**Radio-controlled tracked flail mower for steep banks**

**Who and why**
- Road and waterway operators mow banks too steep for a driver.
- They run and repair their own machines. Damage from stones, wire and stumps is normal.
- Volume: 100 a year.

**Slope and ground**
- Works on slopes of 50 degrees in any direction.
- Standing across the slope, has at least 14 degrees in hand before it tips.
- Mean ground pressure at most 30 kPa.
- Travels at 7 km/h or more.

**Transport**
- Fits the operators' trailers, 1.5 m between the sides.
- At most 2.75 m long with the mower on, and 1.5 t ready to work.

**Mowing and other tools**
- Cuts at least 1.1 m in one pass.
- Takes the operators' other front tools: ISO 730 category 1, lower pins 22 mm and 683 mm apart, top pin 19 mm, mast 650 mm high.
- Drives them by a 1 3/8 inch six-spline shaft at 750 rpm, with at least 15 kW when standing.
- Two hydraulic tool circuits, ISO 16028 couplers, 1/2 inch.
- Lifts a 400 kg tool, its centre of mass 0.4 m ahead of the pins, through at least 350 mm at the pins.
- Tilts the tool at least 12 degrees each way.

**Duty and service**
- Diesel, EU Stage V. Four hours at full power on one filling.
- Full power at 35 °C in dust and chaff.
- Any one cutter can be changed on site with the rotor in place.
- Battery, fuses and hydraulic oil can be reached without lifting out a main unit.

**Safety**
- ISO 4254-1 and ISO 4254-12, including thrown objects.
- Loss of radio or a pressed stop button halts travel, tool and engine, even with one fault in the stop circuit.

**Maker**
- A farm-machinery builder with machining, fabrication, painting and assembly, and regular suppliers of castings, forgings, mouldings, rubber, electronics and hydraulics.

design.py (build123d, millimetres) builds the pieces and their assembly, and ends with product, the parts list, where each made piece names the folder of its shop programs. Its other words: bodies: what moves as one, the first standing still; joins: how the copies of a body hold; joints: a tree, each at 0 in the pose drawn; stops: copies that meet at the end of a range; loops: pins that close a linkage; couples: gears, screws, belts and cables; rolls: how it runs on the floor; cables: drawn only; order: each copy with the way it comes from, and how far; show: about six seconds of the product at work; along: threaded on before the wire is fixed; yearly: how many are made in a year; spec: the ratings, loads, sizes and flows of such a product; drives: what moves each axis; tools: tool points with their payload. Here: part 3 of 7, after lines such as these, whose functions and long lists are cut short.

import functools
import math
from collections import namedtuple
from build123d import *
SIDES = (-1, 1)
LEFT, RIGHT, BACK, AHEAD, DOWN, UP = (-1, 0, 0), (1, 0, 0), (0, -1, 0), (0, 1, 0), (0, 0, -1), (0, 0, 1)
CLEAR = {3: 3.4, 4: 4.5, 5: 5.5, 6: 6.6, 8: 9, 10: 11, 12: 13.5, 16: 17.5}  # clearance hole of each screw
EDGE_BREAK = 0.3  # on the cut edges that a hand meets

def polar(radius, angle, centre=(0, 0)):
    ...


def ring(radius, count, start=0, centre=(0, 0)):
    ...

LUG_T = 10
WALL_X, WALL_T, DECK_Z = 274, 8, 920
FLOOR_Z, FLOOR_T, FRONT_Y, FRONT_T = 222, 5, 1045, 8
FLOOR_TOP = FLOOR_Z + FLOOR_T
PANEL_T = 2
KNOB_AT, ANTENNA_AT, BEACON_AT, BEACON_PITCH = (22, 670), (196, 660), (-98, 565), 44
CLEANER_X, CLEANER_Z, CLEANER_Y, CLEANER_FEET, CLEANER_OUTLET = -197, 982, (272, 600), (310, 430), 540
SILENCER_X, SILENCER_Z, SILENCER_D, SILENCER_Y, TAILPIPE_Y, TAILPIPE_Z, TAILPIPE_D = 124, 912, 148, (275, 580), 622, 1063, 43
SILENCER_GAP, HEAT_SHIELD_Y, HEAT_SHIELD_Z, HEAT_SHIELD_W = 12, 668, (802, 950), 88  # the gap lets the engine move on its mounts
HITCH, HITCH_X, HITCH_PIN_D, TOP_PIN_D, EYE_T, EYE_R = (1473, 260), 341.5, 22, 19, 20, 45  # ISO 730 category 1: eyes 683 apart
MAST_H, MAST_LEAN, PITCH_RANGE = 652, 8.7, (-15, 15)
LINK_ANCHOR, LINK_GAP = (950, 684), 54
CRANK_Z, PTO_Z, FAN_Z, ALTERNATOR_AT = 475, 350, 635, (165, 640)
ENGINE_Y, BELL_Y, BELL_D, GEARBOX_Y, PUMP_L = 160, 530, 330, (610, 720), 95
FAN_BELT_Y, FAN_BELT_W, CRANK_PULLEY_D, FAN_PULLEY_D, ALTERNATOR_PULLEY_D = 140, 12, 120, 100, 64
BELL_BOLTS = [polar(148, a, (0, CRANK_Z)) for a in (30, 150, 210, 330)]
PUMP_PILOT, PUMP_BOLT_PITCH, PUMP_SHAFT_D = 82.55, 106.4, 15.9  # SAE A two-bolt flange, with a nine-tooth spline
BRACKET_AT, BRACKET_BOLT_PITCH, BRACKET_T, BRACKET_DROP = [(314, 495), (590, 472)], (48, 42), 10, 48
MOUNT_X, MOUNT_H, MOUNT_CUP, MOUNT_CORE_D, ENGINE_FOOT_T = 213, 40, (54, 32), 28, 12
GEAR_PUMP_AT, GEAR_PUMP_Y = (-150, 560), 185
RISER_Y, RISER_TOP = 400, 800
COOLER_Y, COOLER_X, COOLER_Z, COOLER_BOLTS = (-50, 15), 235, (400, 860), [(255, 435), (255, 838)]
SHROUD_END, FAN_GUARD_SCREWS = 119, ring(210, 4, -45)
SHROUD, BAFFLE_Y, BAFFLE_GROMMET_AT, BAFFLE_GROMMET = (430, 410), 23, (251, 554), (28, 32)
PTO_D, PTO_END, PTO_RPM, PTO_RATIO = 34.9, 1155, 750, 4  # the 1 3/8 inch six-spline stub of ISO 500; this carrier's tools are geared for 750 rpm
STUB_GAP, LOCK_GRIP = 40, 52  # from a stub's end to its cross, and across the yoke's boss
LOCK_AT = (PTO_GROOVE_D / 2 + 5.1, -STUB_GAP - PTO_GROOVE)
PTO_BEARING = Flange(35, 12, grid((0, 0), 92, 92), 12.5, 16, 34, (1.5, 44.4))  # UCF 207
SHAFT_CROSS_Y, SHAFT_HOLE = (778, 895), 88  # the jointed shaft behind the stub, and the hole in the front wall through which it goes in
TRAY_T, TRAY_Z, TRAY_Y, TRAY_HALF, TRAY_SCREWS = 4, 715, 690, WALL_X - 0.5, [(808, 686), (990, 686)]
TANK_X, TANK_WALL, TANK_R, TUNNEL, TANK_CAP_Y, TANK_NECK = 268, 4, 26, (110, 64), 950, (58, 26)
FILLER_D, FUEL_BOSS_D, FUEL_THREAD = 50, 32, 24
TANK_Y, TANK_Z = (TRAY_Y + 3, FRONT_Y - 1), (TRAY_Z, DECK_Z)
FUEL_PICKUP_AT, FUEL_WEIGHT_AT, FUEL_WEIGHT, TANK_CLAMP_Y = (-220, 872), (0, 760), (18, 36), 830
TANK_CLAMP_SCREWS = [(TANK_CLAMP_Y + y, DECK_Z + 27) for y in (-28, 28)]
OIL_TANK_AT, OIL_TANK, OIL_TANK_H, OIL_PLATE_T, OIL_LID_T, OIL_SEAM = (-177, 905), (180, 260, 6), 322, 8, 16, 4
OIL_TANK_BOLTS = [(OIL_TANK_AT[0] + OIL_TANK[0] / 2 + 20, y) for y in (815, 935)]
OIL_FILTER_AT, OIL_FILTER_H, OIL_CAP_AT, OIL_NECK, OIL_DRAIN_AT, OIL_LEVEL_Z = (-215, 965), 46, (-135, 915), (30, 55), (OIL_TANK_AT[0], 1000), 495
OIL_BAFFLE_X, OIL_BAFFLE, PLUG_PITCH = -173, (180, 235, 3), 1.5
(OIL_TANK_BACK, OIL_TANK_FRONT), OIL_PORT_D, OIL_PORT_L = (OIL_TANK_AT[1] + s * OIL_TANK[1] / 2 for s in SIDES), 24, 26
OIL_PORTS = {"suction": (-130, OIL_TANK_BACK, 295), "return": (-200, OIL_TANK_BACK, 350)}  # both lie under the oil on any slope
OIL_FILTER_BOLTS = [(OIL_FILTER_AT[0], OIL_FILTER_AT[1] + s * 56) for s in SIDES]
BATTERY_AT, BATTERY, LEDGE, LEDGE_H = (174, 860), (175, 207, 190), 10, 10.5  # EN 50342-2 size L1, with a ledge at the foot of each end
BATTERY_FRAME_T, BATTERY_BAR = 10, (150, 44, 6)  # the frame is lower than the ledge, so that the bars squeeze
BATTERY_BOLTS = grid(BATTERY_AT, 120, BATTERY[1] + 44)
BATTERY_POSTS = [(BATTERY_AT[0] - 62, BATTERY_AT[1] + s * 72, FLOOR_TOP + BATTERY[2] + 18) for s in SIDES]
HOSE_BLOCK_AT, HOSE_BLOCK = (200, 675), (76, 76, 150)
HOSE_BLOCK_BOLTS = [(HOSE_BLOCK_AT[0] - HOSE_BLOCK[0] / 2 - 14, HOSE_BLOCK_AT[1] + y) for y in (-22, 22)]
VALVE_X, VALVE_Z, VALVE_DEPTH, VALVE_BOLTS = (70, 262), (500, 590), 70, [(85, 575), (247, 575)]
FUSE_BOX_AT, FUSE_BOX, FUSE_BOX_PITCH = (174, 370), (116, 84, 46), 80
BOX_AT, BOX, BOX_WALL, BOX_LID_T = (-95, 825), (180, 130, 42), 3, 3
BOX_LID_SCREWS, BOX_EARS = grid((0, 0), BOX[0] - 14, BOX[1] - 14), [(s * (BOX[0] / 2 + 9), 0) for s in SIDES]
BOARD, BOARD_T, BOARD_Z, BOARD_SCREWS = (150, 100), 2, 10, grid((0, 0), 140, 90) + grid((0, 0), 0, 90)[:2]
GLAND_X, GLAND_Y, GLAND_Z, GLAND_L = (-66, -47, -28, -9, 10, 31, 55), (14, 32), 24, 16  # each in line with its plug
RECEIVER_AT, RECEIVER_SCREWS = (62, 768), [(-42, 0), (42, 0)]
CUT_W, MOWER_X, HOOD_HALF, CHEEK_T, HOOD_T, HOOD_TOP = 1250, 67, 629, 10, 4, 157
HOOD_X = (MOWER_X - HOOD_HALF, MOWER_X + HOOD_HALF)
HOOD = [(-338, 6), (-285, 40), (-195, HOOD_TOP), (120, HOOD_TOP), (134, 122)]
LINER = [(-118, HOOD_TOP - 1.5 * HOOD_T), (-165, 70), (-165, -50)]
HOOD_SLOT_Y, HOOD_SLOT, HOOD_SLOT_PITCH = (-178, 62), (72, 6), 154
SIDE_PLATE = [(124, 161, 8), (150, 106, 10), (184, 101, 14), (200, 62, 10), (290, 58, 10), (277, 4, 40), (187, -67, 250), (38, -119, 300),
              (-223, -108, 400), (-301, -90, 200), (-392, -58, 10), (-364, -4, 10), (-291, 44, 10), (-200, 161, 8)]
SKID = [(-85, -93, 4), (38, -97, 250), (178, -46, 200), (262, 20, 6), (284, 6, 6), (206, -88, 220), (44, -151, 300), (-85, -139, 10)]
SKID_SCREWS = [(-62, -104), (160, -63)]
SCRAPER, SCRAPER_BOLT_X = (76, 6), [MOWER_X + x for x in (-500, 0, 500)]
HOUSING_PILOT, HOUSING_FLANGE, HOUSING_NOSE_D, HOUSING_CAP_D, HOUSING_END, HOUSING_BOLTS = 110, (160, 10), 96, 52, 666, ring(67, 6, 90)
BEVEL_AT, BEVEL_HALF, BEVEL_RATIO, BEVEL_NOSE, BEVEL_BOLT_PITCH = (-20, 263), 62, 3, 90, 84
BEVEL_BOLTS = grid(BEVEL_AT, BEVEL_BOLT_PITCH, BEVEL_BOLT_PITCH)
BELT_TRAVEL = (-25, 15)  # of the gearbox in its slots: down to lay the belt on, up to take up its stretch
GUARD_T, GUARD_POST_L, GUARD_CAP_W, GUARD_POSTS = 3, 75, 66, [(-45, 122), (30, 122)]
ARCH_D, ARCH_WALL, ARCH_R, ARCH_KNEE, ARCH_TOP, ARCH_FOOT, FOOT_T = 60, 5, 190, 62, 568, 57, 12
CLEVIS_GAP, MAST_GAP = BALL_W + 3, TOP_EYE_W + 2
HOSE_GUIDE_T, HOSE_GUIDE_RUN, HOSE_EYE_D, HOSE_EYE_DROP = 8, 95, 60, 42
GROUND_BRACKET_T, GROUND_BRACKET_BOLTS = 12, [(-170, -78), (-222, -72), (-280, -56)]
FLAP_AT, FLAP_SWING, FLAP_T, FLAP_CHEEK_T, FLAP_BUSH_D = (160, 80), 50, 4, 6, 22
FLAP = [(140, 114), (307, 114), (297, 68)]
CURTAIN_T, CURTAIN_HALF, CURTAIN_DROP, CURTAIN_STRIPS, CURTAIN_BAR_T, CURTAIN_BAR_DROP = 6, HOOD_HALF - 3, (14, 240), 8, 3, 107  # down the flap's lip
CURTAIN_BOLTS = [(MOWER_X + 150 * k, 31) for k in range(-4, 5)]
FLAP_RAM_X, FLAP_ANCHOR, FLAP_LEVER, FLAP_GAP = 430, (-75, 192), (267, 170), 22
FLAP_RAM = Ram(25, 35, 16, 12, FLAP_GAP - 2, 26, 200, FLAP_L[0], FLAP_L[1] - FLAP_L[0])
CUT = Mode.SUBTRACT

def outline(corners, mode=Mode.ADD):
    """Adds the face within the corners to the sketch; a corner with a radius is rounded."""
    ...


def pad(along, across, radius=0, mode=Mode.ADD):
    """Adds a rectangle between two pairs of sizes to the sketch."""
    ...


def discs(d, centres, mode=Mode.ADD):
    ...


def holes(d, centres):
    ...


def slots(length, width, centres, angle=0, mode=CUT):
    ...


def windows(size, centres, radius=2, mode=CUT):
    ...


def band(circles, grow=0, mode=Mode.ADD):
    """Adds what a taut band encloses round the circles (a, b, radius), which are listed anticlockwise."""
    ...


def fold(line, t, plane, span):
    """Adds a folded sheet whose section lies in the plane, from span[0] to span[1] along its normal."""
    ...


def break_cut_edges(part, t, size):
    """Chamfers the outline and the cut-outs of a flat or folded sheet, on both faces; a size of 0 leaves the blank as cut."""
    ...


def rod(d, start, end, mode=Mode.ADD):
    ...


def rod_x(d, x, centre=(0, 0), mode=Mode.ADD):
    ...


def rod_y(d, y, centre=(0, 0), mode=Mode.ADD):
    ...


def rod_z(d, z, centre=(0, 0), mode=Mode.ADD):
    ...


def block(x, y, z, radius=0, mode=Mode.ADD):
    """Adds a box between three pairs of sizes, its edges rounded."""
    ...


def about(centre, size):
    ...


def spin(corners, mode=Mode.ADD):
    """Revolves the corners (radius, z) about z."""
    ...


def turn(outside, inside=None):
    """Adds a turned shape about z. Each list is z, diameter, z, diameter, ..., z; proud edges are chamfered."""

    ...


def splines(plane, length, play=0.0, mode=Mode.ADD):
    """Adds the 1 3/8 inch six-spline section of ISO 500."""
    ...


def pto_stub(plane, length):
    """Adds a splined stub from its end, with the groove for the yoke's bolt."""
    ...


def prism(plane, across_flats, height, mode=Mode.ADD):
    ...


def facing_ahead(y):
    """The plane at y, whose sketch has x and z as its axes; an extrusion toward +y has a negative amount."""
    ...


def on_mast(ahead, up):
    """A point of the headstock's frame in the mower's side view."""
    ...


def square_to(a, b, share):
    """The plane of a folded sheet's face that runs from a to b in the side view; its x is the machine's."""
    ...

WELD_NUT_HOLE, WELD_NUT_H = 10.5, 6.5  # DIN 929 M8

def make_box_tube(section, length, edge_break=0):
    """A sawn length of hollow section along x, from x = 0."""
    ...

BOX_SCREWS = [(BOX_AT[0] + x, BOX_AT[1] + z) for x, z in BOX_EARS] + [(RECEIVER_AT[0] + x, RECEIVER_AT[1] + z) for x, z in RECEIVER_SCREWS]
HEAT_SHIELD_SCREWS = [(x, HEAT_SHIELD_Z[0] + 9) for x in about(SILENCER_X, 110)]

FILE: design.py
def make_tank_tray():
    """Carries the fuel tank and shields it from the engine; its top flange carries the deck cover, and is notched round the heat shield"""
    top, half, root = DECK_Z - PANEL_T, TRAY_HALF, TRAY_Y + 22
    inner = half - 16
    with BuildPart() as part:
        fold([(TRAY_Y - 40, top), (TRAY_Y, top), (TRAY_Y, TRAY_Z), (FRONT_Y - 2, TRAY_Z)], TRAY_T, Plane.YZ, (-inner, inner))
        fold([(-half, TRAY_Z - 46), (-half, TRAY_Z), (half, TRAY_Z), (half, TRAY_Z - 46)], TRAY_T, Plane.XZ, (2 - FRONT_Y, -root))
        block(about(0, LINK_GAP + 2 * LUG_T + 16), (LINK_ANCHOR[0] - 50, FRONT_Y), (TRAY_Z - 10, TRAY_Z), mode=CUT)
        for x in ((-half, FUEL_PICKUP_AT[0] + 26), (inner - 18, half)):
            block(x, (TRAY_Y - 50, TRAY_Y + 1), (FUEL_PICKUP_AT[1] - 26, top), mode=CUT)
        block(about(SILENCER_X, HEAT_SHIELD_W + 16), (TRAY_Y - 50, HEAT_SHIELD_Y + 4), (top - TRAY_T, top), mode=CUT)
        for centre in TRAY_SCREWS:
            rod_x(WELD_NUT_HOLE, (-half, half), centre, CUT)
        for centre in BOX_SCREWS + HEAT_SHIELD_SCREWS:
            rod_y(4, (TRAY_Y - TRAY_T, TRAY_Y), centre, CUT)
        rod_z(WELD_NUT_HOLE, (top - TRAY_T, top), KNOB_AT, CUT)
        rod_z(CLEAR[6], (top - TRAY_T, top), ANTENNA_AT, CUT)
    return part.part


def make_heat_shield():
    """Bright sheet between the exhaust and the fuel tank's tray, with air on both sides; its tongue rises ahead of the tailpipe"""
    wall, (low, top) = TRAY_Y - TRAY_T, HEAT_SHIELD_Z
    with BuildPart() as part:
        fold([(HEAT_SHIELD_Y, top), (HEAT_SHIELD_Y, low + 22 + wall - HEAT_SHIELD_Y), (wall, low + 22), (wall, low)], PANEL_T, Plane.YZ, about(SILENCER_X, SILENCER_D))
        for s in SIDES:
            block((SILENCER_X + s * HEAT_SHIELD_W / 2, SILENCER_X + s * SILENCER_D), about(HEAT_SHIELD_Y, 10), (DECK_Z - 20, top), mode=CUT)
        for centre in HEAT_SHIELD_SCREWS:
            rod_y(CLEAR[4], (wall - PANEL_T, wall), centre, CUT)
    return part.part


def tank_form(wall=0):
    """The fuel tank's outside, or with its wall the room inside: a rounded box with a tunnel for the top link."""
    with BuildPart() as form:
        block((wall - TANK_X, TANK_X - wall), (TANK_Y[0] + wall, TANK_Y[1] - wall), (TANK_Z[0] + wall, TANK_Z[1] - wall), TANK_R - wall)
        block(about(0, TUNNEL[0] + 2 * wall), (LINK_ANCHOR[0] - 70 - wall, FRONT_Y + 60), (TRAY_Z - 60, TRAY_Z + TUNNEL[1] + wall), 16 + wall, CUT)
        sharp = [edge for edge in form.edges() if len({round(face.normal_at(edge @ 0.5).dot(Vector(1, 2, 3)), 2) for face in form.faces() if edge in face.edges()}) > 1]
        fillet(sharp, 10 - wall)
    return form.part


def make_fuel_tank():
    """34 litres: 30 of fuel, and room for it to swell and to lean."""
    with BuildPart() as part:
        add(tank_form())
        add(tank_form(TANK_WALL), mode=CUT)
        rod_y(FUEL_BOSS_D, (TANK_Y[0], TANK_Y[0] + 2 * TANK_WALL), FUEL_PICKUP_AT, CUT)
        rod_z(FILLER_D, (TANK_Z[1] - TANK_WALL, TANK_Z[1]), (0, TANK_CAP_Y), CUT)
    return part.part


def make_filler_neck():
    """Spin-welded to the tank by its flange"""
    with BuildPart() as part:
        turn([-TANK_WALL, FILLER_D - 0.4, 0, 68, 2, TANK_NECK[0], TANK_NECK[1]], [-TANK_WALL, FILLER_D - 6, TANK_NECK[1]])
    return part.part


def make_fuel_cap():
    """Screws on the neck, and has a roll-over vent in its crown."""
    with BuildPart() as part:
        spin([(TANK_NECK[0] / 2, 2), (35, 2), (35, 30), (33, 32), (33, 64, 8), (0, 64), (0, TANK_NECK[1]), (TANK_NECK[0] / 2, TANK_NECK[1])])
        for centre in ring(36, 12):
            rod_z(6, (0, 31), centre, CUT)
    return part.part


def make_fuel_boss():
    """Spin-welded high in the tank's rear wall, on the side away from the exhaust"""
    with BuildPart() as part:
        turn([-12, FUEL_BOSS_D - 0.4, 0, 40, 6], [-12, FUEL_THREAD, 6])
    return part.part


def make_fuel_pickup():
    """Suction and return in one fitting, with a cock; it screws into the boss against a seal"""
    with BuildPart() as part:
        rod_z(FUEL_THREAD, (-16, 0))
        rod_z(10, (-34, 0))
        prism(Plane.XY, 30, 10)
        block((-14, 14), (-8, 8), (10, 32), 2)
        block((-3, 3), (6, 20), (14, 28), 1)
    return part.part


def make_pickup_weight():
    """The strainer on the limp dip hose; it slides with the fuel to the tank's lowest corner"""
    with BuildPart() as part:
        prism(Plane.YZ.offset(-FUEL_WEIGHT[1] / 2), *FUEL_WEIGHT)
    return part.part


def make_tank_clamp():
    """Holds the tank down; its origin lies between its screws."""
    foot, pitch = DECK_Z - TANK_CLAMP_SCREWS[0][1], TANK_CLAMP_SCREWS[1][0] - TANK_CLAMP_SCREWS[0][0]
    with BuildPart() as part:
        fold([(0, 14), (0, foot), (-56, foot)], TRAY_T, Plane.XZ, about(0, pitch + 30))
        for y in about(0, pitch):
            rod_x(CLEAR[8], (-TRAY_T, 0), (y, 0), CUT)
    return part.part


OIL_SHELL = Pos(*OIL_TANK_AT, FLOOR_TOP + OIL_PLATE_T) * Rot(0, -90, 0)
OIL_HOLES = [(OIL_SHELL.inverse() * Location(Plane(mouth, z_dir=outward)), d)
             for mouth, outward, d in [*((port, BACK, OIL_PORT_D) for port in OIL_PORTS.values()), ((OIL_TANK_AT[0], OIL_TANK_FRONT, OIL_LEVEL_Z), AHEAD, 16)]]


def make_oil_tank_shell():
    """13.4 litres: 11 of oil up to the level glass, and air that keeps the breather dry on a slope of 50 degrees"""
    with BuildPart() as part:
        add(make_box_tube((OIL_TANK[1], OIL_TANK[0], OIL_TANK[2]), OIL_TANK_H))
        for hole, d in OIL_HOLES:
            rod(d, hole.position, (hole * Pos(0, 0, -OIL_TANK[2])).position, CUT)
    return part.part


def make_oil_port():
    with BuildPart() as part:
        turn([-OIL_TANK[2], OIL_PORT_D - 0.2, 0, 32, 6, 22, OIL_PORT_L], [-OIL_TANK[2], 17, OIL_PORT_L])
    return part.part


def make_oil_tank_foot():
    with BuildPart() as part:
        with BuildSketch():
            pad((OIL_TANK_AT[0] - OIL_TANK[0] / 2 - OIL_SEAM, OIL_TANK_BOLTS[0][0] + 14), about(OIL_TANK_AT[1], OIL_TANK[1] + 2 * OIL_SEAM), 8)
            holes(12, [OIL_DRAIN_AT])
            holes(CLEAR[8], OIL_TANK_BOLTS)
        extrude(amount=OIL_PLATE_T)
    return part.part


def make_oil_tank_lid():
    with BuildPart() as part:
        with BuildSketch():
            windows((OIL_TANK[0] + 2 * OIL_SEAM, OIL_TANK[1] + 2 * OIL_SEAM), [OIL_TANK_AT], 8, Mode.ADD)
            holes(71, [OIL_FILTER_AT])
            holes(8, OIL_FILTER_BOLTS)
            holes(OIL_NECK[0] + 0.3, [OIL_CAP_AT])
        extrude(amount=OIL_LID_T)
    return part.part


def make_oil_baffle():
    """Leads the returning oil the long way round to the suction port"""
    with BuildPart() as part:
        with BuildSketch(Plane.YZ):
            outline([(0, 0), (OIL_BAFFLE[0], 0), (*OIL_BAFFLE[:2], 10), (0, OIL_BAFFLE[1])])
        extrude(amount=OIL_BAFFLE[2])
    return part.part


def make_battery_frame():
    """Welded to the floor round the battery's foot, with room to slide the battery from under the rear bar"""
    with BuildPart() as part:
        with BuildSketch():
            RectangleRounded(BATTERY[0] + 20, BATTERY[1] + 2 * (BATTERY_BAR[1] - LEDGE), 8)
            RectangleRounded(BATTERY[0] + 0.4, BATTERY[1] + 2 * LEDGE + 2, 2, mode=CUT)
            holes(8, [(x - BATTERY_AT[0], y - BATTERY_AT[1]) for x, y in BATTERY_BOLTS])
        extrude(amount=BATTERY_FRAME_T)
    return part.part


def make_battery_bar():
    """Clamps a ledge of the battery; its origin lies under the battery's middle"""
    start = BATTERY[1] / 2 - LEDGE
    with BuildPart() as part:
        with BuildSketch():
            pad(about(0, BATTERY_BAR[0]), (start, start + BATTERY_BAR[1]), 4)
            holes(CLEAR[8], [(x - BATTERY_AT[0], y - BATTERY_AT[1]) for x, y in BATTERY_BOLTS[1::2]])
        extrude(amount=BATTERY_BAR[2])
    return part.part


def make_fan_guard():
    """Two of these halves close the shroud round the fan's hub; their slots keep fingers out"""
    with BuildPart() as part:
        with BuildSketch():
            Circle(220)
            pad((0.5, 230), (-230, 230), mode=Mode.INTERSECT)
            Circle(37, mode=CUT)
            for r in range(52, 196, 14):
                web = math.degrees(math.asin(9 / r))
                for s in SIDES:
                    SlotArc(Edge.make_three_point_arc(*(polar(r, s * a) for a in (web, 45, 90 - 1.5 * web))), 10, mode=CUT)
            holes(CLEAR[6], FAN_GUARD_SCREWS[:2])
        extrude(amount=PANEL_T)
    return part.part


def make_controller_board():
    """The bare board; its parts, the tilt sensor among them, are left off"""
    with BuildPart() as part:
        with BuildSketch():
            Rectangle(*BOARD)
            holes(3.2, BOARD_SCREWS)
        extrude(amount=BOARD_T)
    return part.part


# ---------------------------------------------------------------- bought units of the carrier, in the body's frame

ENGINE_FEET = [(s * MOUNT_X, y, z - BRACKET_DROP + MOUNT_H) for s in SIDES for y, z in BRACKET_AT]
GEAR_PUMP_BOLTS = [(GEAR_PUMP_AT[0], GEAR_PUMP_AT[1] + z) for z in (-48, 48)]
RISER_BOLTS = [(SILENCER_X, RISER_Y + y) for y in (-38, 38)]

def make_engine():
    """Three cylinders, flywheel forward"""
    with BuildPart() as part:
        block((-95, 95), (GEAR_PUMP_Y, BELL_Y), (400, 690), 10)  # crankcase
        block((-108, 108), (200, 500), (300, 415), 18)  # sump
        block((-82, 82), (190, 520), (670, 760), 8)  # head
        block((-62, 42), (200, 510), (740, 815), 16)  # rocker cover
        rod_z(36, (810, 835), (-10, 260))  # oil filler
        block((-198, 110), (ENGINE_Y, GEAR_PUMP_Y), (405, 625), 6)  # timing case
        rod_y(70, (ENGINE_Y - 6, GEAR_PUMP_Y + 5), (0, FAN_Z))  # water pump
        rod_y(20, (85, ENGINE_Y), (0, FAN_Z))
        rod_y(30, (85, 91), (0, FAN_Z))
        rod_y(36, (168, 200), (0, 735))  # thermostat
        rod_y(BELL_D, (BELL_Y, GEARBOX_Y[0]), (0, CRANK_Z))  # flywheel housing
        rod_y(76, (385, BELL_Y + 5), (122, 580))  # starter
        rod_y(44, (420, BELL_Y - 20), (140, 630))
        rod_y(108, (ENGINE_Y - 2, 275), ALTERNATOR_AT)  # alternator
        rod_y(ALTERNATOR_PULLEY_D, (FAN_BELT_Y - 10, ENGINE_Y), ALTERNATOR_AT)
        block((80, 130), (190, 230), (590, 630))
        block((70, 150), (290, 490), (695, 745), 18)  # exhaust manifold
        rod_z(44, (730, RISER_TOP), (SILENCER_X, RISER_Y))
        block(about(SILENCER_X, 56), about(RISER_Y, 100), (RISER_TOP - 12, RISER_TOP))
        block((-140, -70), (230, 565), (700, 750), 16)  # intake manifold
        rod_x(44, (CLEANER_X, -120), (CLEANER_OUTLET, 725))
        rod_z(46, (700, 775), (CLEANER_X, CLEANER_OUTLET))
        block((-152, -90), (330, 460), (580, 672), 8)  # injection pump with its stop solenoid
        rod_y(36, (455, 505), (-128, 648))
        rod_x(76, (90, 175), (430, 470))  # oil filter
        for y in (260, 355, 450):
            rod_z(16, (755, 790), (-72, y))  # injectors
        for x, y, z in ENGINE_FEET:
            block((math.copysign(90, x), x + math.copysign(26, x)), about(min(y, GEARBOX_Y[0] - 20), 40), (z, z + ENGINE_FOOT_T))
            rod_z(CLEAR[10], (z, z + ENGINE_FOOT_T), (x, y), CUT)
        rod_y(50.1, (ENGINE_Y, GEARBOX_Y[0]), (0, CRANK_Z), CUT)
        rod_y(264, (BELL_Y + 14, GEARBOX_Y[0]), (0, CRANK_Z), CUT)
        for centre in BELL_BOLTS:
            rod_y(10, (GEARBOX_Y[0] - 24, GEARBOX_Y[0]), centre, CUT)
        for centre in GEAR_PUMP_BOLTS:
            rod_y(8, (GEAR_PUMP_Y - 18, GEAR_PUMP_Y), centre, CUT)
        rod_y(30.2, (GEAR_PUMP_Y - 12, GEAR_PUMP_Y), GEAR_PUMP_AT, CUT)
        rod_y(12.2, (GEAR_PUMP_Y - 22, GEAR_PUMP_Y), GEAR_PUMP_AT, CUT)
        for centre in RISER_BOLTS:
            rod_z(8, (RISER_TOP - 12, RISER_TOP), centre, CUT)
    return part.part


def make_crankshaft():
    """With its pulley, its flywheel and the splined hub of the flexible coupling"""
    with BuildPart() as part:
        rod_y(50, (FAN_BELT_Y, GEARBOX_Y[0] - 6), (0, CRANK_Z))
        rod_y(CRANK_PULLEY_D, about(FAN_BELT_Y, 24), (0, CRANK_Z))
        rod_y(70, (FAN_BELT_Y, ENGINE_Y - 0.2), (0, CRANK_Z))
        rod_y(256, (BELL_Y + 14.2, BELL_Y + 52), (0, CRANK_Z))
        rod_y(130, (BELL_Y + 50, GEARBOX_Y[0] - 14), (0, CRANK_Z))
        splines(Plane((0, GEARBOX_Y[0], CRANK_Z), x_dir=RIGHT, z_dir=BACK), 36, 0.1, CUT)
    return part.part


def make_fan():
    """Eight blades whose pitch reverses, on the water pump's pulley"""
    with BuildPart() as blade:
        block((-36, 36), (-2, 2), (50, 186))
    with BuildPart() as part:
        rod_y(120, (70, 112))
        rod_y(60, (110, FAN_BELT_Y))
        rod_y(FAN_PULLEY_D, about(FAN_BELT_Y, 24))
        add([Pos(0, 91, 0) * Rot(0, 45 * k, 0) * Rot(0, 0, 30) * blade.part for k in range(8)])
        rod_y(20.1, (85, ENGINE_Y), mode=CUT)
        rod_y(30.2, (84.9, 91.1), mode=CUT)
    return part.part


def make_fan_belt():
    pulleys = [(0, CRANK_Z, CRANK_PULLEY_D / 2), (*ALTERNATOR_AT, ALTERNATOR_PULLEY_D / 2), (0, FAN_Z, FAN_PULLEY_D / 2)]
    with BuildPart() as part:
        with BuildSketch(facing_ahead(FAN_BELT_Y + FAN_BELT_W / 2)):
            band(pulleys, 6)
            band(pulleys, mode=CUT)
        extrude(amount=FAN_BELT_W)
    return part.part


def make_engine_mount():
    """A steel cup holds the rubber and its core captive, so that the engine keeps its place on a slope"""
    (cup, rim), core = MOUNT_CUP, MOUNT_CORE_D
    with BuildPart() as part:
        spin([(0, 0), (cup / 2, 0, 2), (cup / 2, rim, 5), (core / 2, rim), (core / 2, MOUNT_H), (0, MOUNT_H)])
        rod_z(10, (-12, 0))
        rod_z(10, (MOUNT_H - 16, MOUNT_H), mode=CUT)
    return part.part


def make_cooler():
    """Water and oil cores side by side, with the fan's shroud"""
    with BuildPart() as part:
        for z in ((COOLER_Z[0], COOLER_Z[0] + 45), (COOLER_Z[1] - 45, COOLER_Z[1])):
            block((-COOLER_X, COOLER_X), COOLER_Y, z, 4)
        for k in range(24):
            block(about(-COOLER_X + 5 + 20 * k, 10), (COOLER_Y[0] + 4, COOLER_Y[1] - 4), (COOLER_Z[0] + 40, COOLER_Z[1] - 40))
        block(about(0, SHROUD[0]), (COOLER_Y[1] - 4, 55), about(FAN_Z, SHROUD[1]))
        rod_y(400, (55, SHROUD_END), (0, FAN_Z))
        for x, z in FAN_GUARD_SCREWS:
            rod_y(24, (55, SHROUD_END), (x, FAN_Z + z))
            rod_y(6, (SHROUD_END - 14, SHROUD_END), (x, FAN_Z + z), CUT)
        rod_y(392, (COOLER_Y[1] - 4, SHROUD_END), (0, FAN_Z), CUT)
        for x, z in COOLER_BOLTS:
            for s in SIDES:
                block((s * (COOLER_X - 6), s * (x + 13)), (COOLER_Y[1] - 6, COOLER_Y[1]), about(z, 32))
                rod_y(CLEAR[8], COOLER_Y, (s * x, z), CUT)
    return part.part


PINION_D = 2 * (CRANK_Z - PTO_Z) / (PTO_RATIO + 1)
PUMP_BOLTS = [(x, CRANK_Z) for x in about(0, PUMP_BOLT_PITCH)]


def make_pto_gearbox():
    """On the flywheel housing; the crankshaft drives through to the pumps"""
    wheels = [(0, PTO_Z, PINION_D * PTO_RATIO / 2), (0, CRANK_Z, 58)]
    with BuildPart() as part:
        rod_y(BELL_D, (GEARBOX_Y[0], GEARBOX_Y[0] + 12), (0, CRANK_Z))
        with BuildSketch(facing_ahead(GEARBOX_Y[1])):
            band(wheels, 14)
        extrude(amount=GEARBOX_Y[1] - GEARBOX_Y[0])
        rod_z(36, (CRANK_Z + 60, CRANK_Z + 125), (0, 670))  # clutch valve
        with BuildSketch(facing_ahead(GEARBOX_Y[1] - 28)):
            band(wheels, 4)
        extrude(amount=60, mode=CUT)
        rod_y(40.1, GEARBOX_Y, (0, CRANK_Z), CUT)
        rod_y(55.1, (GEARBOX_Y[0] + 8, GEARBOX_Y[1]), (0, PTO_Z), CUT)
        rod_y(PUMP_PILOT + 0.05, (GEARBOX_Y[1] - 7, GEARBOX_Y[1]), (0, CRANK_Z), CUT)
        for centre in BELL_BOLTS:
            rod_y(CLEAR[10], (GEARBOX_Y[0], GEARBOX_Y[0] + 12), centre, CUT)
            rod_y(26, (GEARBOX_Y[0] + 12, GEARBOX_Y[1]), centre, CUT)
        for centre in PUMP_BOLTS:
            rod_y(10, (GEARBOX_Y[1] - 20, GEARBOX_Y[1]), centre, CUT)
    return part.part


def pump_spline(y, play=0.0, mode=Mode.ADD):
    """Adds the nine teeth of a pump's shaft about the crankshaft's axis, from y[0] to y[1]."""
    tip, root = (PUMP_SHAFT_D + play) / 2, (PUMP_SHAFT_D + play) / 2 - 1.6
    with BuildSketch(facing_ahead(y[1])) as section:
        outline([polar(r, 40 * k + a, (0, CRANK_Z)) for k in range(9) for r, a in ((root, -14), (tip, -6), (tip, 6), (root, 14))])
    extrude(section.sketch, amount=y[1] - y[0], mode=mode)


def make_pump_shaft():
    """Runs through both pumps"""
    start = GEARBOX_Y[1]
    with BuildPart() as part:
        pump_spline((start - 30, start - 6))
        rod_y(20, (start - 6, start + 2 * PUMP_L - 12), (0, CRANK_Z))
        rod_y(30, (start + 20, start + 32), (0, CRANK_Z))
    return part.part


def make_pto_pinion():
    with BuildPart() as part:
        rod_y(40, (GEARBOX_Y[0], GEARBOX_Y[1] - 8), (0, CRANK_Z))
        rod_y(PINION_D - 0.4, (GEARBOX_Y[0] + 22.2, GEARBOX_Y[1] - 28.2), (0, CRANK_Z))
        splines(Plane((0, GEARBOX_Y[0], CRANK_Z), x_dir=RIGHT, z_dir=BACK), 34)
        pump_spline((GEARBOX_Y[1] - 32, GEARBOX_Y[1]), 0.2, CUT)
    return part.part


def make_pto_wheel():
    """With the wet clutch in its hub"""
    with BuildPart() as part:
        rod_y(55, (GEARBOX_Y[0] + 9, GEARBOX_Y[1]), (0, PTO_Z))
        rod_y(PINION_D * PTO_RATIO - 0.4, (GEARBOX_Y[0] + 26, GEARBOX_Y[0] + 52), (0, PTO_Z))
        rod_y(140, (GEARBOX_Y[0] + 22.2, GEARBOX_Y[1] - 28.2), (0, PTO_Z))
        splines(Plane((0, GEARBOX_Y[1], PTO_Z), x_dir=RIGHT, z_dir=BACK), 45, 0.1, CUT)
    return part.part


PTO_START = SHAFT_CROSS_Y[1] + STUB_GAP


def make_pto_shaft():
    """The stub runs in two bearings, back to back on the front wall, and is splined at both ends."""
    seat = about(FRONT_Y + FRONT_T / 2, 100)
    with BuildPart() as part:
        rod_y(PTO_BEARING.bore, seat, (0, PTO_Z))
        pto_stub(Plane((0, PTO_START, PTO_Z), x_dir=RIGHT, z_dir=AHEAD), seat[0] - PTO_START)
        pto_stub(Plane((0, PTO_END, PTO_Z), x_dir=RIGHT, z_dir=BACK), PTO_END - seat[1])
    return part.part


def make_flange_housing(unit):
    """The casting of a flange bearing, on z = 0."""
    lobes = sorted([(*p, unit.lobe) for p in unit.holes] + [(0, -2, 28), (0, 2, 28)] * (len(unit.holes) == 2), key=lambda c: math.atan2(c[1], c[0]))
    with BuildPart() as part:
        with BuildSketch():
            band(lobes)
            holes(unit.bolt + 2, unit.holes)
        extrude(amount=unit.plate)
        rod_z(unit.bore + 36, (0, unit.boss))
        rod_z(unit.bore + 12.1, (0, unit.boss), mode=CUT)
        rod_z(unit.bore + 20.2, (7.9, unit.boss - 5.9), mode=CUT)
    return part.part


def collar_screw_z(unit):
    return unit.ring[1] - 4.5


def make_bearing_insert(unit):
    """The inner ring of a flange bearing; a set screw in its collar bears on the shaft."""
    with BuildPart() as part:
        rod_z(unit.bore + 12, unit.ring)
        rod_z(unit.bore + 20, (8, unit.boss - 6))
        rod_z(unit.bore, unit.ring, mode=CUT)
        rod_y(6, (0, unit.bore), (0, collar_screw_z(unit)), CUT)
    return part.part


def pump_flange(y, hole):
    with BuildSketch(facing_ahead(y)) as flange:
        band([(-PUMP_BOLT_PITCH / 2, 0, 13), (0, -2, 46), (PUMP_BOLT_PITCH / 2, 0, 13), (0, 2, 46)])
        holes(hole, [(x, 0) for x, _ in PUMP_BOLTS])
    extrude(flange.sketch, amount=12)


def make_drive_pump():
    """Along y from its flange; its through drive takes the next pump"""
    with BuildPart() as part:
        pump_flange(12, CLEAR[10])
        pump_flange(PUMP_L, 10)
        block((-41, 41), (6, PUMP_L - 4), (-50, 62), 6)
        rod_x(32, (-74, 74), (PUMP_L / 2, 42))  # the two control coils
        rod_y(PUMP_PILOT, (-6, 0))
        rod_y(PUMP_PILOT + 0.05, (PUMP_L - 7, PUMP_L), mode=CUT)
        rod_y(20.1, (-6, PUMP_L), mode=CUT)
        rod_y(30.2, (19.9, 32.1), mode=CUT)
    return part.part


def make_pump_cover():
    with BuildPart() as part:
        pump_flange(12, CLEAR[10])
        rod_y(PUMP_PILOT, (-6, 0))
    return part.part


def make_gear_pump():
    """The engine's timing gears drive its shaft, which is drawn in one with the housing"""
    with BuildPart() as part:
        block((-34, 34), (0, 12), (-60, 60))
        block((-40, 40), (8, 85), (-36, 36), 8)
        rod_y(30, (-10, 0))
        rod_y(12, (-21, 0))
        for _, z in GEAR_PUMP_BOLTS:
            rod_y(CLEAR[8], (0, 12), (0, z - GEAR_PUMP_AT[1]), CUT)
    return part.part


def make_silencer():
    """Half sunk in the deck; the tailpipe leaves its front end, rises and turns to the rear."""
    centre, outlet, bends = (SILENCER_X, SILENCER_Z), SILENCER_Z + 13, (35, 55)
    with BuildPart() as part:
        with BuildLine() as way:
            FilletPolyline(*((SILENCER_X, *p) for p in ((SILENCER_Y[1] - 10, outlet), (TAILPIPE_Y, outlet), (TAILPIPE_Y, TAILPIPE_Z), (TAILPIPE_Y - bends[1] - 6, TAILPIPE_Z))),
                           radius=bends)
        with BuildSketch(Plane(way.line @ 0, z_dir=way.line % 0)):
            Circle(TAILPIPE_D / 2)
            Circle(TAILPIPE_D / 2 - 2, mode=CUT)
        sweep()
        rod_y(SILENCER_D, SILENCER_Y, centre)
        rod_y(SILENCER_D - 12, (SILENCER_Y[0], SILENCER_Y[0] + 10), centre, CUT)
        rod_y(SILENCER_D - 40, (SILENCER_Y[0] + 2, SILENCER_Y[0] + 12), centre)
        rod_z(44, (RISER_TOP, SILENCER_Z), (SILENCER_X, RISER_Y))
        block(about(SILENCER_X, 56), about(RISER_Y, 100), (RISER_TOP, RISER_TOP + 8))
        for bolt in RISER_BOLTS:
            rod_z(CLEAR[8], (RISER_TOP, RISER_TOP + 8), bolt, CUT)
    return part.part


def make_air_cleaner():
    """A canister on two feet, with a wider, ribbed cap in front."""
    centre, (back, front) = (CLEANER_X, CLEANER_Z), CLEANER_Y
    with BuildPart() as part:
        rod_y(88, (back, front), centre)
        rod_y(100, (front - 130, front), centre)
        fillet(part.edges().filter_by(GeomType.CIRCLE).group_by(Axis.Y)[0] + part.edges().filter_by(GeomType.CIRCLE).group_by(Axis.Y)[-1], 8)
        for y in (front - 124, front - 100, front - 40):
            rod_y(106, (y, y + 8), centre)
        rod_y(60, (back, back + 3), centre, CUT)
        rod_z(46, (DECK_Z - 30, CLEANER_Z), (CLEANER_X, CLEANER_OUTLET))
        for y in CLEANER_FEET:
            block(about(CLEANER_X, 56), about(y, 24), (DECK_Z, CLEANER_Z - 20))
            rod_z(6, (DECK_Z, DECK_Z + 16), (CLEANER_X, y), CUT)
    return part.part


def make_beacon():
    with BuildPart() as part:
        spin([(0, 0), (38, 0), (38, 10), (34, 12), (33, 36, 8), (0, 36)])
        for x in about(0, BEACON_PITCH):
            rod_z(6, (0, 16), (x, 0), CUT)
    return part.part


def make_star_knob():
    with BuildPart() as part:
        with BuildSketch(Plane.XY.offset(24)):
            Circle(31)
            holes(20, ring(35, 7))
        extrude(amount=14)
        rod_z(26, (0, 24))
        rod_z(8, (-14, 0))
    return part.part


def make_antenna():
    with BuildPart() as part:
        spin([(0, -12), (3, -12), (3, 0), (10, 0), (10, 10), (7, 16), (2, 60), (0, 60)])
    return part.part


def make_oil_filter():
    """Cleans the valves' return and feeds the charge pump; the rest leaves by its drop tube. Its element lifts out under the tray and through the hatch"""
    with BuildPart() as part:
        with BuildSketch():
            ears = [(0, y - OIL_FILTER_AT[1]) for _, y in OIL_FILTER_BOLTS]
            band([(*ears[0], 12), (2, 0, 42), (*ears[1], 12), (-2, 0, 42)])
            holes(CLEAR[8], ears)
        extrude(amount=10)
        spin([(0, -290), (13, -290), (13, -70), (35, -70, 10), (35, 0), (42, 0), (42, OIL_FILTER_H, 10), (0, OIL_FILTER_H)])
    return part.part


def make_oil_neck():
    """Lifts the breather above the lid"""
    d, high = OIL_NECK
    with BuildPart() as part:
        turn([-OIL_LID_T, d, 0, d + 6, 4, d, high], [-OIL_LID_T, d - 6, high])
    return part.part


def make_oil_cap():
    """Its origin lies on the neck's mouth."""
    with BuildPart() as part:
        spin([(OIL_NECK[0] / 2, -14), (23, -14), (23, 20, 6), (0, 20), (0, 0), (OIL_NECK[0] / 2, 0)])
    return part.part


def make_plug(d, length):
    """A screw plug or a level glass, with its sealing ring, on z = 0."""
    with BuildPart() as part:
        rod_z(d, (-length, 0))
        rod_z(d + 6, (0, 3))
        prism(Plane.XY.offset(3), d + 1, 5)
    return part.part


def make_hose_block():
    """Joins the pump's hoses to the wrapped bundle; its foot points to -x"""
    with BuildPart() as part:
        block(about(0, HOSE_BLOCK[0]), about(0, HOSE_BLOCK[1]), (0, HOSE_BLOCK[2]))
        block((-HOSE_BLOCK[0] / 2 - 28, 0), about(0, HOSE_BLOCK[1]), (0, 10))
        for x, y in HOSE_BLOCK_BOLTS:
            rod_z(CLEAR[8], (0, 10), (x - HOSE_BLOCK_AT[0], y - HOSE_BLOCK_AT[1]), CUT)
    return part.part


def make_valve_block():
    """Five sections with two coils each, and an inlet with the relief, float and brake valves"""
    with BuildPart() as part:
        block(VALVE_X, (FRONT_Y - VALVE_DEPTH, FRONT_Y), VALVE_Z, 3)
        for k in range(6):
            rod_z(30, (VALVE_Z[0] - 42, VALVE_Z[1] + 42), (VALVE_X[0] + 16 + 32 * k, FRONT_Y - 22))
        for centre in VALVE_BOLTS:
            rod_y(8, (FRONT_Y - 18, FRONT_Y), centre, CUT)
    return part.part


def make_coupler():
    """ISO 16028 flat-face coupler, 1/2 inch, with a bulkhead thread."""
    with BuildPart() as part:
        rod_z(20, (-26, 0))
        prism(Plane.XY, 30, 14)
        rod_z(32, (14, 52))
    return part.part


def make_battery():
    with BuildPart() as part:
        block(about(0, BATTERY[0]), about(0, BATTERY[1] - 2 * LEDGE), (0, BATTERY[2]), 4)
        block(about(0, BATTERY[0] - 10), about(0, BATTERY[1]), (0, LEDGE_H))
        for x, y, _ in BATTERY_POSTS:
            rod_z(18, (BATTERY[2], BATTERY[2] + 18), (x - BATTERY_AT[0], y - BATTERY_AT[1]))
    return part.part


def make_fuse_box():
    """On z = 0; it holds the fuses, the two stop relays and the starter and glow relays"""
    with BuildPart() as part:
        block(about(0, FUSE_BOX[0]), about(0, FUSE_BOX[1]), (0, FUSE_BOX[2]), 5)
        for x in about(0, FUSE_BOX_PITCH):
            rod_z(6, (0, 16), (x, 0), CUT)
    return part.part


def make_panel_switch(head_d):
    """For a 22 mm hole: the head stands on z = 0, and the contacts lie behind the panel."""
    with BuildPart() as part:
        spin([(0, -44), (11, -44), (11, 0), (15, 0), (15, 8), (9, 8), (9, 20), (head_d / 2, 20), (head_d / 2, 34, 8), (0, 34)])
    return part.part


def make_control_box():
    """Open toward +z, with six bosses for the board and a gland for each cable"""
    with BuildPart() as part:
        with BuildSketch():
            RectangleRounded(*BOX[:2], 7)
        extrude(amount=BOX[2])
        with BuildSketch(Plane.XY.offset(BOX_WALL)):
            RectangleRounded(BOX[0] - 2 * BOX_WALL, BOX[1] - 2 * BOX_WALL, 4)
            holes(12, BOX_LID_SCREWS)
        extrude(amount=BOX[2], mode=CUT)
        for x, y in BOX_EARS:
            block((x * 0.9, x + math.copysign(8, x)), (-12, 12), (0, BOX_WALL))
            rod_z(CLEAR[4], (0, BOX_WALL), (x, y), CUT)
        for centre in BOARD_SCREWS:
            rod_z(7, (BOX_WALL, BOARD_Z), centre)
            rod_z(3, (BOARD_Z - 8, BOARD_Z), centre, CUT)
        for centre in BOX_LID_SCREWS:
            rod_z(4, (BOX[2] - 12, BOX[2]), centre, CUT)
        for x in GLAND_X:
            rod_y(17, (-BOX[1] / 2 - GLAND_L, 1 - BOX[1] / 2), (x, GLAND_Z))
            rod_y(12, (-BOX[1] / 2 - GLAND_L, BOX_WALL - BOX[1] / 2), (x, GLAND_Z), CUT)
        for y in GLAND_Y:
            rod_x(16, (BOX[0] / 2 - 1, BOX[0] / 2 + GLAND_L), (y, GLAND_Z))
            rod_x(8, (BOX[0] / 2 - BOX_WALL, BOX[0] / 2 + GLAND_L), (y, GLAND_Z), CUT)
    return part.part


def make_control_box_lid():
    with BuildPart() as part:
        with BuildSketch():
            RectangleRounded(*BOX[:2], 7)
            holes(CLEAR[4], BOX_LID_SCREWS)
        extrude(amount=BOX_LID_T)
    return part.part


def make_receiver():
    with BuildPart() as part:
        block((-34, 34), (-32, 32), (0, 30), 4)
        block((-51, 51), (-12, 12), (0, BOX_WALL))
        for centre in RECEIVER_SCREWS:
            rod_z(CLEAR[4], (0, BOX_WALL), centre, CUT)
    return part.part


PIN_THREAD_L = {10: 14, 12: 20}


def make_hitch_pin(d, grip, thread=12):
    """Its head stands on z = 0. Its nut seats on the shoulder, and so doesn't draw the fork shut."""
    with BuildPart() as part:
        turn([-grip - PIN_THREAD_L[thread], thread, -grip, d, 0])
        prism(Plane.XY, d + 8, 10)
    return part.part


def make_handled_pin(d, grip):
    with BuildPart() as part:
        add(make_hitch_pin(d, grip))
        with BuildLine() as way:
            FilletPolyline((0, 0, 8), (0, 0, 45), (-36, 0, 45), (-66, 0, 70), radius=12)
        with BuildSketch(Plane.XY.offset(8)):
            Circle(4.5)
        sweep()
    return part.part

# ---------------------------------------------------------------- cardan shaft
# Each piece has its origin in a cross. A fork's pin lies along x, and its shaft runs toward -z.


def fork():
    rod_z(58, (-50, -36))
    block((-38, 38), (-15, 15), (-48, -36))
    for s in SIDES:
        block((s * 26, s * 38), (-15, 15), (-40, 0))
        rod_x(30, (s * 26, s * 38))
    rod_x(16.1, (-38, 38), mode=CUT)


def make_cardan_yoke():
    """Its splined hub is locked by a bolt through the stub's groove."""
    with BuildPart() as part:
        fork()
        rod_z(54, (-STUB_GAP - 55, -STUB_GAP))
        rod_x(24, about(0, LOCK_GRIP), LOCK_AT)
        rod_x(10.2, about(0, LOCK_GRIP), LOCK_AT, CUT)
        splines(Plane.XY.offset(-STUB_GAP), -55, 0.1, CUT)
    return part.part


def make_cardan_cross():
    with BuildPart() as part:
        rod_x(16, (-38, 38))
        rod_y(16, (-38, 38))
        block((-25.9, 25.9), (-10, 10), (-10, 10))
        block((-10, 10), (-25.9, 25.9), (-10, 10))
    return part.part


def make_shaft_spigot():
    """Slides in the gearbox's splines as the engine moves on its mounts"""
    with BuildPart() as part:
        fork()
        splines(Plane.XY.offset(-50), -46)
    return part.part


def make_shaft_link():
    """Two forks back to back: 6 mm of the engine's sway bends each joint by 3 degrees"""
    length = SHAFT_CROSS_Y[1] - SHAFT_CROSS_Y[0]
    with BuildPart() as part:
        fork()
        rod_z(40, (-length / 2, -50))
        mirror(about=Plane.XY.offset(-length / 2))
    return part.part


def cardan_half(outside, inside, reach):
    """A fork with its profile tube and its guard. The guard rides on rings and stands still; it is drawn in one with the tube"""
    fork()
    spin([(0, -48), (44, -48), (60, -20), (63, -20), (50, -66), (50, -80), (outside / 2, -104), (outside / 2, -reach), (inside / 2, -reach), (inside / 2, -110), (0, -110)])


def make_cardan_outer():
    with BuildPart() as part:
        cardan_half(68, 62, 262)
        rod_z(44, (-262, -105))
        prism(Plane.XY.offset(-262), 32.2, 156, CUT)
    return part.part


def make_cardan_inner():
    with BuildPart() as part:
        cardan_half(60, 54, 262)
        prism(Plane.XY.offset(-262), 32, 156)
    return part.part


# ---------------------------------------------------------------- mower


def side_plate_holes():
    holes(HOUSING_PILOT + 0.4, [(0, 0)])
    holes(10, HOUSING_BOLTS)
    holes(CLEAR[12], GROUND_BRACKET_BOLTS)
    holes(CLEAR[12], [FLAP_AT])
    holes(8, SKID_SCREWS)
    holes(11, [(0, 108), (145, 4)])


def belt_slots(d, centres):
    """Slots in which a bolt or shaft of the gearbox goes up and down."""
    slots(d + BELT_TRAVEL[1] - BELT_TRAVEL[0], d, [(y, z + sum(BELT_TRAVEL) / 2) for y, z in centres], 90)


def make_mower_side_right():
    with BuildPart() as part:
        with BuildSketch(Plane.YZ):
            outline(SIDE_PLATE)
            side_plate_holes()
        extrude(amount=CHEEK_T)
    return part.part


def make_mower_side_left():
    """Its ear carries the gearbox's extension in slots, so that the belts can be tightened"""
    y, z = BEVEL_AT
    floor = z + BELT_TRAVEL[0] - 20
    ear = [(y - 72, SIDE_PLATE[0][1], 10), (y - 72, z + 72, 14), (y - 20, z + 72), (y - 20, floor, 19), (y + 20, floor, 19), (y + 20, z + 72),
           (y + 72, z + 72, 14), (y + 72, SIDE_PLATE[0][1], 10)]
    with BuildPart() as part:
        with BuildSketch(Plane.YZ):
            outline(SIDE_PLATE + ear)
            side_plate_holes()
            belt_slots(CLEAR[10], BEVEL_BOLTS)
            holes(10, GUARD_POSTS)
        extrude(amount=CHEEK_T)
    return part.part


SCRAPER_PLANE = square_to(*HOOD[:2], 0.42)


def make_hood(edge_break=EDGE_BREAK):
    with BuildPart() as part:
        fold(HOOD, HOOD_T, Plane.YZ, HOOD_X)
        with BuildSketch(Plane.XY.offset(HOOD_TOP)):
            slots(*HOOD_SLOT, [(HOOD_X[1] - 62 - k * HOOD_SLOT_PITCH, y) for k in range(8) for y in HOOD_SLOT_Y], mode=Mode.ADD)
        extrude(amount=-HOOD_T, mode=CUT)
        with BuildSketch(SCRAPER_PLANE):
            discs(CLEAR[8], [(x, 0) for x in SCRAPER_BOLT_X])
        extrude(amount=-HOOD_T, mode=CUT)
        break_cut_edges(part.part, HOOD_T, edge_break)
    return part.part


def make_hood_liner(edge_break=EDGE_BREAK):
    """The counter edge behind the rotor"""
    with BuildPart() as part:
        fold(LINER, HOOD_T, Plane.YZ, HOOD_X)
        break_cut_edges(part.part, HOOD_T, edge_break)
    return part.part


def make_scraper(edge_break=EDGE_BREAK):
    with BuildPart() as part:
        with BuildSketch():
            pad((HOOD_X[0] + 14, HOOD_X[1] - 14), (14 - SCRAPER[0], 14), 4)
            holes(CLEAR[8], [(x, 0) for x in SCRAPER_BOLT_X])
        extrude(amount=SCRAPER[1])
        break_cut_edges(part.part, SCRAPER[1], edge_break)
    return part.part


def make_skid(edge_break=EDGE_BREAK):
    with BuildPart() as part:
        with BuildSketch(Plane.YZ):
            outline(SKID)
            holes(CLEAR[8], SKID_SCREWS)
        extrude(amount=CHEEK_T)
        break_cut_edges(part.part, CHEEK_T, edge_break)
    return part.part


ARCH_RUN = (HITCH_X - ARCH_R) / math.sin(math.radians(ARCH_KNEE))
ARCH_LEG = ARCH_TOP - ARCH_FOOT - ARCH_R - ARCH_RUN * math.cos(math.radians(ARCH_KNEE))


def make_arch():
    """The headstock: one tube with three bends, in the mast's frame."""
    with BuildPart() as part:
        with BuildLine(Plane.XZ) as way:
            piece = Line((-HITCH_X, ARCH_FOOT), (-HITCH_X, ARCH_FOOT + ARCH_LEG))
            for angle, run in ((ARCH_KNEE, ARCH_RUN), (180 - 2 * ARCH_KNEE, ARCH_RUN), (ARCH_KNEE, ARCH_LEG)):
                piece = JernArc(piece @ 1, piece % 1, ARCH_R, -angle)
                piece = Line(piece @ 1, piece @ 1 + (piece % 1) * run)
        with BuildSketch(Plane((-HITCH_X, 0, ARCH_FOOT))):
            Circle(ARCH_D / 2)
            Circle(ARCH_D / 2 - ARCH_WALL, mode=CUT)
        sweep(path=way.line)
    return part.part


def make_arch_foot():
    with BuildPart() as part:
        with BuildSketch():
            RectangleRounded(ARCH_D + 20, ARCH_D + 20, 8)
            holes(12, [(0, 0)])  # drain
        extrude(amount=FOOT_T)
    return part.part


def make_clevis_plate():
    """Two of these take each lower link, and tie the headstock to the hood's back."""
    under = ARCH_FOOT - FOOT_T
    low, high = (tuple(square_to(*HOOD[1:3], share).origin)[1:] for share in (0.14, 0.9))
    with BuildPart() as part:
        with BuildSketch(Plane.YZ):
            outline([on_mast(-36, under), on_mast(70, under), high, low, (*on_mast(-36, -40), 30)])
            holes(HITCH_PIN_D + 0.4, [on_mast(0, 0)])
        extrude(amount=LUG_T)
    return part.part


def make_arch_gusset():
    face = ARCH_D / 2
    with BuildPart() as part:
        with BuildSketch(Plane.YZ):
            outline([on_mast(face, ARCH_FOOT + 25), on_mast(face, ARCH_FOOT + ARCH_LEG - 5), (*on_mast(face + 45, ARCH_FOOT + ARCH_LEG - 5), 20),
                     (-95, HOOD_TOP + 25, 10), (-95, HOOD_TOP), (-182, HOOD_TOP), (-215, HOOD_TOP + 45, 30)])
            holes(22, [on_mast(face + 45, up) for up in (150, 210)])
        extrude(amount=LUG_T)
    return part.part


def make_mast_lug():
    """Clasps the crown of the arch from behind, with a lobe ahead and an ear below; ISO 730 category 1 top pin."""
    centre, top = ARCH_TOP - ARCH_R, MAST_H + 28
    high = centre + math.sqrt((ARCH_R + ARCH_D / 2) ** 2 - (MAST_GAP / 2) ** 2)
    low = centre + math.sqrt((ARCH_R - ARCH_D / 2) ** 2 - (MAST_GAP / 2 + LUG_T) ** 2) - 0.4
    with BuildPart() as part:
        with BuildSketch(Plane.YZ):
            outline([(-32, top, 24), (-56, ARCH_TOP, 60), (-44, 478, 28), (20, 478, 28), (20, low, 3), (0, low), (0, high), (40, high, 20), (130, 606, 22),
                     (130, 660, 22), (30, top, 60)])
            holes(high - low, [(0, (high + low) / 2)])
            holes(TOP_PIN_D + 0.3, [(0, MAST_H), (-12, 505)])
        extrude(amount=LUG_T)
    return part.part


def make_hose_guide():
    """An eye under the arch for the flap's two hoses; its origin lies on the tube's underside."""
    foot = -HOSE_EYE_DROP - HOSE_EYE_D / 2 - 10
    with BuildPart() as part:
        with BuildSketch(facing_ahead(HOSE_GUIDE_T / 2)):
            outline([(-44, 0), (-40, foot, 38), (40, foot, 38), (44, 0)])
            holes(HOSE_EYE_D, [(0, -HOSE_EYE_DROP)])
        extrude(amount=HOSE_GUIDE_T)
    return part.part


def make_gearbox_stand():
    y, z = BEVEL_AT
    with BuildPart() as part:
        with BuildSketch(Plane.YZ):
            outline([(y - 95, HOOD_TOP), (y + 95, HOOD_TOP), (y + 66, z + 72, 14), (y - 66, z + 72, 14)])
            belt_slots(CLEAR[10], BEVEL_BOLTS)
        extrude(amount=LUG_T)
    return part.part


def make_guard_brace():
    """Stiffens the left side plate's ear."""
    with BuildPart() as part:
        with BuildSketch(facing_ahead(CHEEK_T)):
            outline([(HOOD_X[0], HOOD_TOP), (HOOD_X[0] + 125, HOOD_TOP), (HOOD_X[0] + 125, HOOD_TOP + 16, 6), (HOOD_X[0] + 50, BEVEL_AT[1] + 66, 10),
                     (HOOD_X[0], BEVEL_AT[1] + 66)])
            holes(18, [(HOOD_X[0] + 78, HOOD_TOP + 40), (HOOD_X[0] + 56, HOOD_TOP + 95)])
        extrude(amount=CHEEK_T)
    return part.part


def make_anchor_lug():
    y, z = FLAP_ANCHOR
    with BuildPart() as part:
        with BuildSketch(Plane.YZ):
            outline([(y - 36, HOOD_TOP), (y + 26, HOOD_TOP), (y + 17, z + 18, 14), (y - 17, z + 18, 14)])
            holes(FLAP_RAM.pin + 0.3, [FLAP_ANCHOR])
        extrude(amount=CHEEK_T)
    return part.part


FLAP_HALF = HOOD_HALF + CHEEK_T + 1


LIP_PLANE = square_to(*FLAP[1:], 0)  # y runs down the lip


def make_flap(edge_break=EDGE_BREAK):
    """Its rear corners are cut back to clear the side plates as it opens, and its lip carries the curtain."""
    with BuildPart() as part:
        fold(FLAP, FLAP_T, Plane.YZ, about(MOWER_X, 2 * FLAP_HALF))
        for s in SIDES:
            block((MOWER_X + s * (HOOD_HALF - 3), MOWER_X + s * FLAP_HALF), (FLAP[0][0], FLAP_AT[0] + 42), (FLAP_AT[1], FLAP[0][1]), mode=CUT)
        with BuildSketch(LIP_PLANE):
            discs(CLEAR[8], CURTAIN_BOLTS)
        extrude(amount=-FLAP_T, mode=CUT)
        break_cut_edges(part.part, FLAP_T, edge_break)
    return part.part

def make_curtain():
    """The thrown-object guard of ISO 4254-12: slit rubber that ends 50 mm above the ground, and is too short to be drawn into the hammers"""
    width = 2 * CURTAIN_HALF / CURTAIN_STRIPS
    with BuildPart() as part:
        with BuildSketch():
            pad(about(MOWER_X, 2 * CURTAIN_HALF), CURTAIN_DROP, 6)
            for k in range(1, CURTAIN_STRIPS):
                pad(about(MOWER_X - CURTAIN_HALF + k * width, 3), (CURTAIN_BAR_DROP + 20, CURTAIN_DROP[1] + 10), 1, CUT)
            holes(CLEAR[8], CURTAIN_BOLTS)
        extrude(amount=CURTAIN_T)
    return part.part


def make_curtain_bar(edge_break=EDGE_BREAK):
    """Clamps the curtain, and backs its upper part against stones"""
    with BuildPart() as part:
        with BuildSketch():
            pad(about(MOWER_X, 2 * CURTAIN_HALF), (CURTAIN_DROP[0], CURTAIN_BAR_DROP), 6)
            holes(CLEAR[8], CURTAIN_BOLTS)
        extrude(amount=CURTAIN_BAR_T)
        break_cut_edges(part.part, CURTAIN_BAR_T, edge_break)
    return part.part


def make_flap_cheek():
    with BuildPart() as part:
        with BuildSketch(Plane.YZ):
            outline([(FLAP_AT[0] - 22, FLAP_AT[1] - 22, 20), (FLAP[2][0] + 4, FLAP[2][1] - 4, 6), (FLAP[1][0] + 4, FLAP[1][1] + 4, 10), (FLAP_AT[0] + 20, FLAP[0][1] + 4, 30),
                     (FLAP_AT[0] - 22, FLAP_AT[1] + 20, 18)])
            holes(FLAP_BUSH_D + 0.3, [FLAP_AT])
        extrude(amount=FLAP_CHEEK_T)
    return part.part


def make_flap_lever():
    y, z = FLAP_LEVER
    with BuildPart() as part:
        with BuildSketch(Plane.YZ):
            outline([(y - 50, FLAP[0][1]), (y + 26, FLAP[0][1]), (y + 17, z + 18, 14), (y - 15, z + 18, 14)])
            holes(FLAP_RAM.pin + 0.3, [FLAP_LEVER])
        extrude(amount=CHEEK_T)
    return part.part
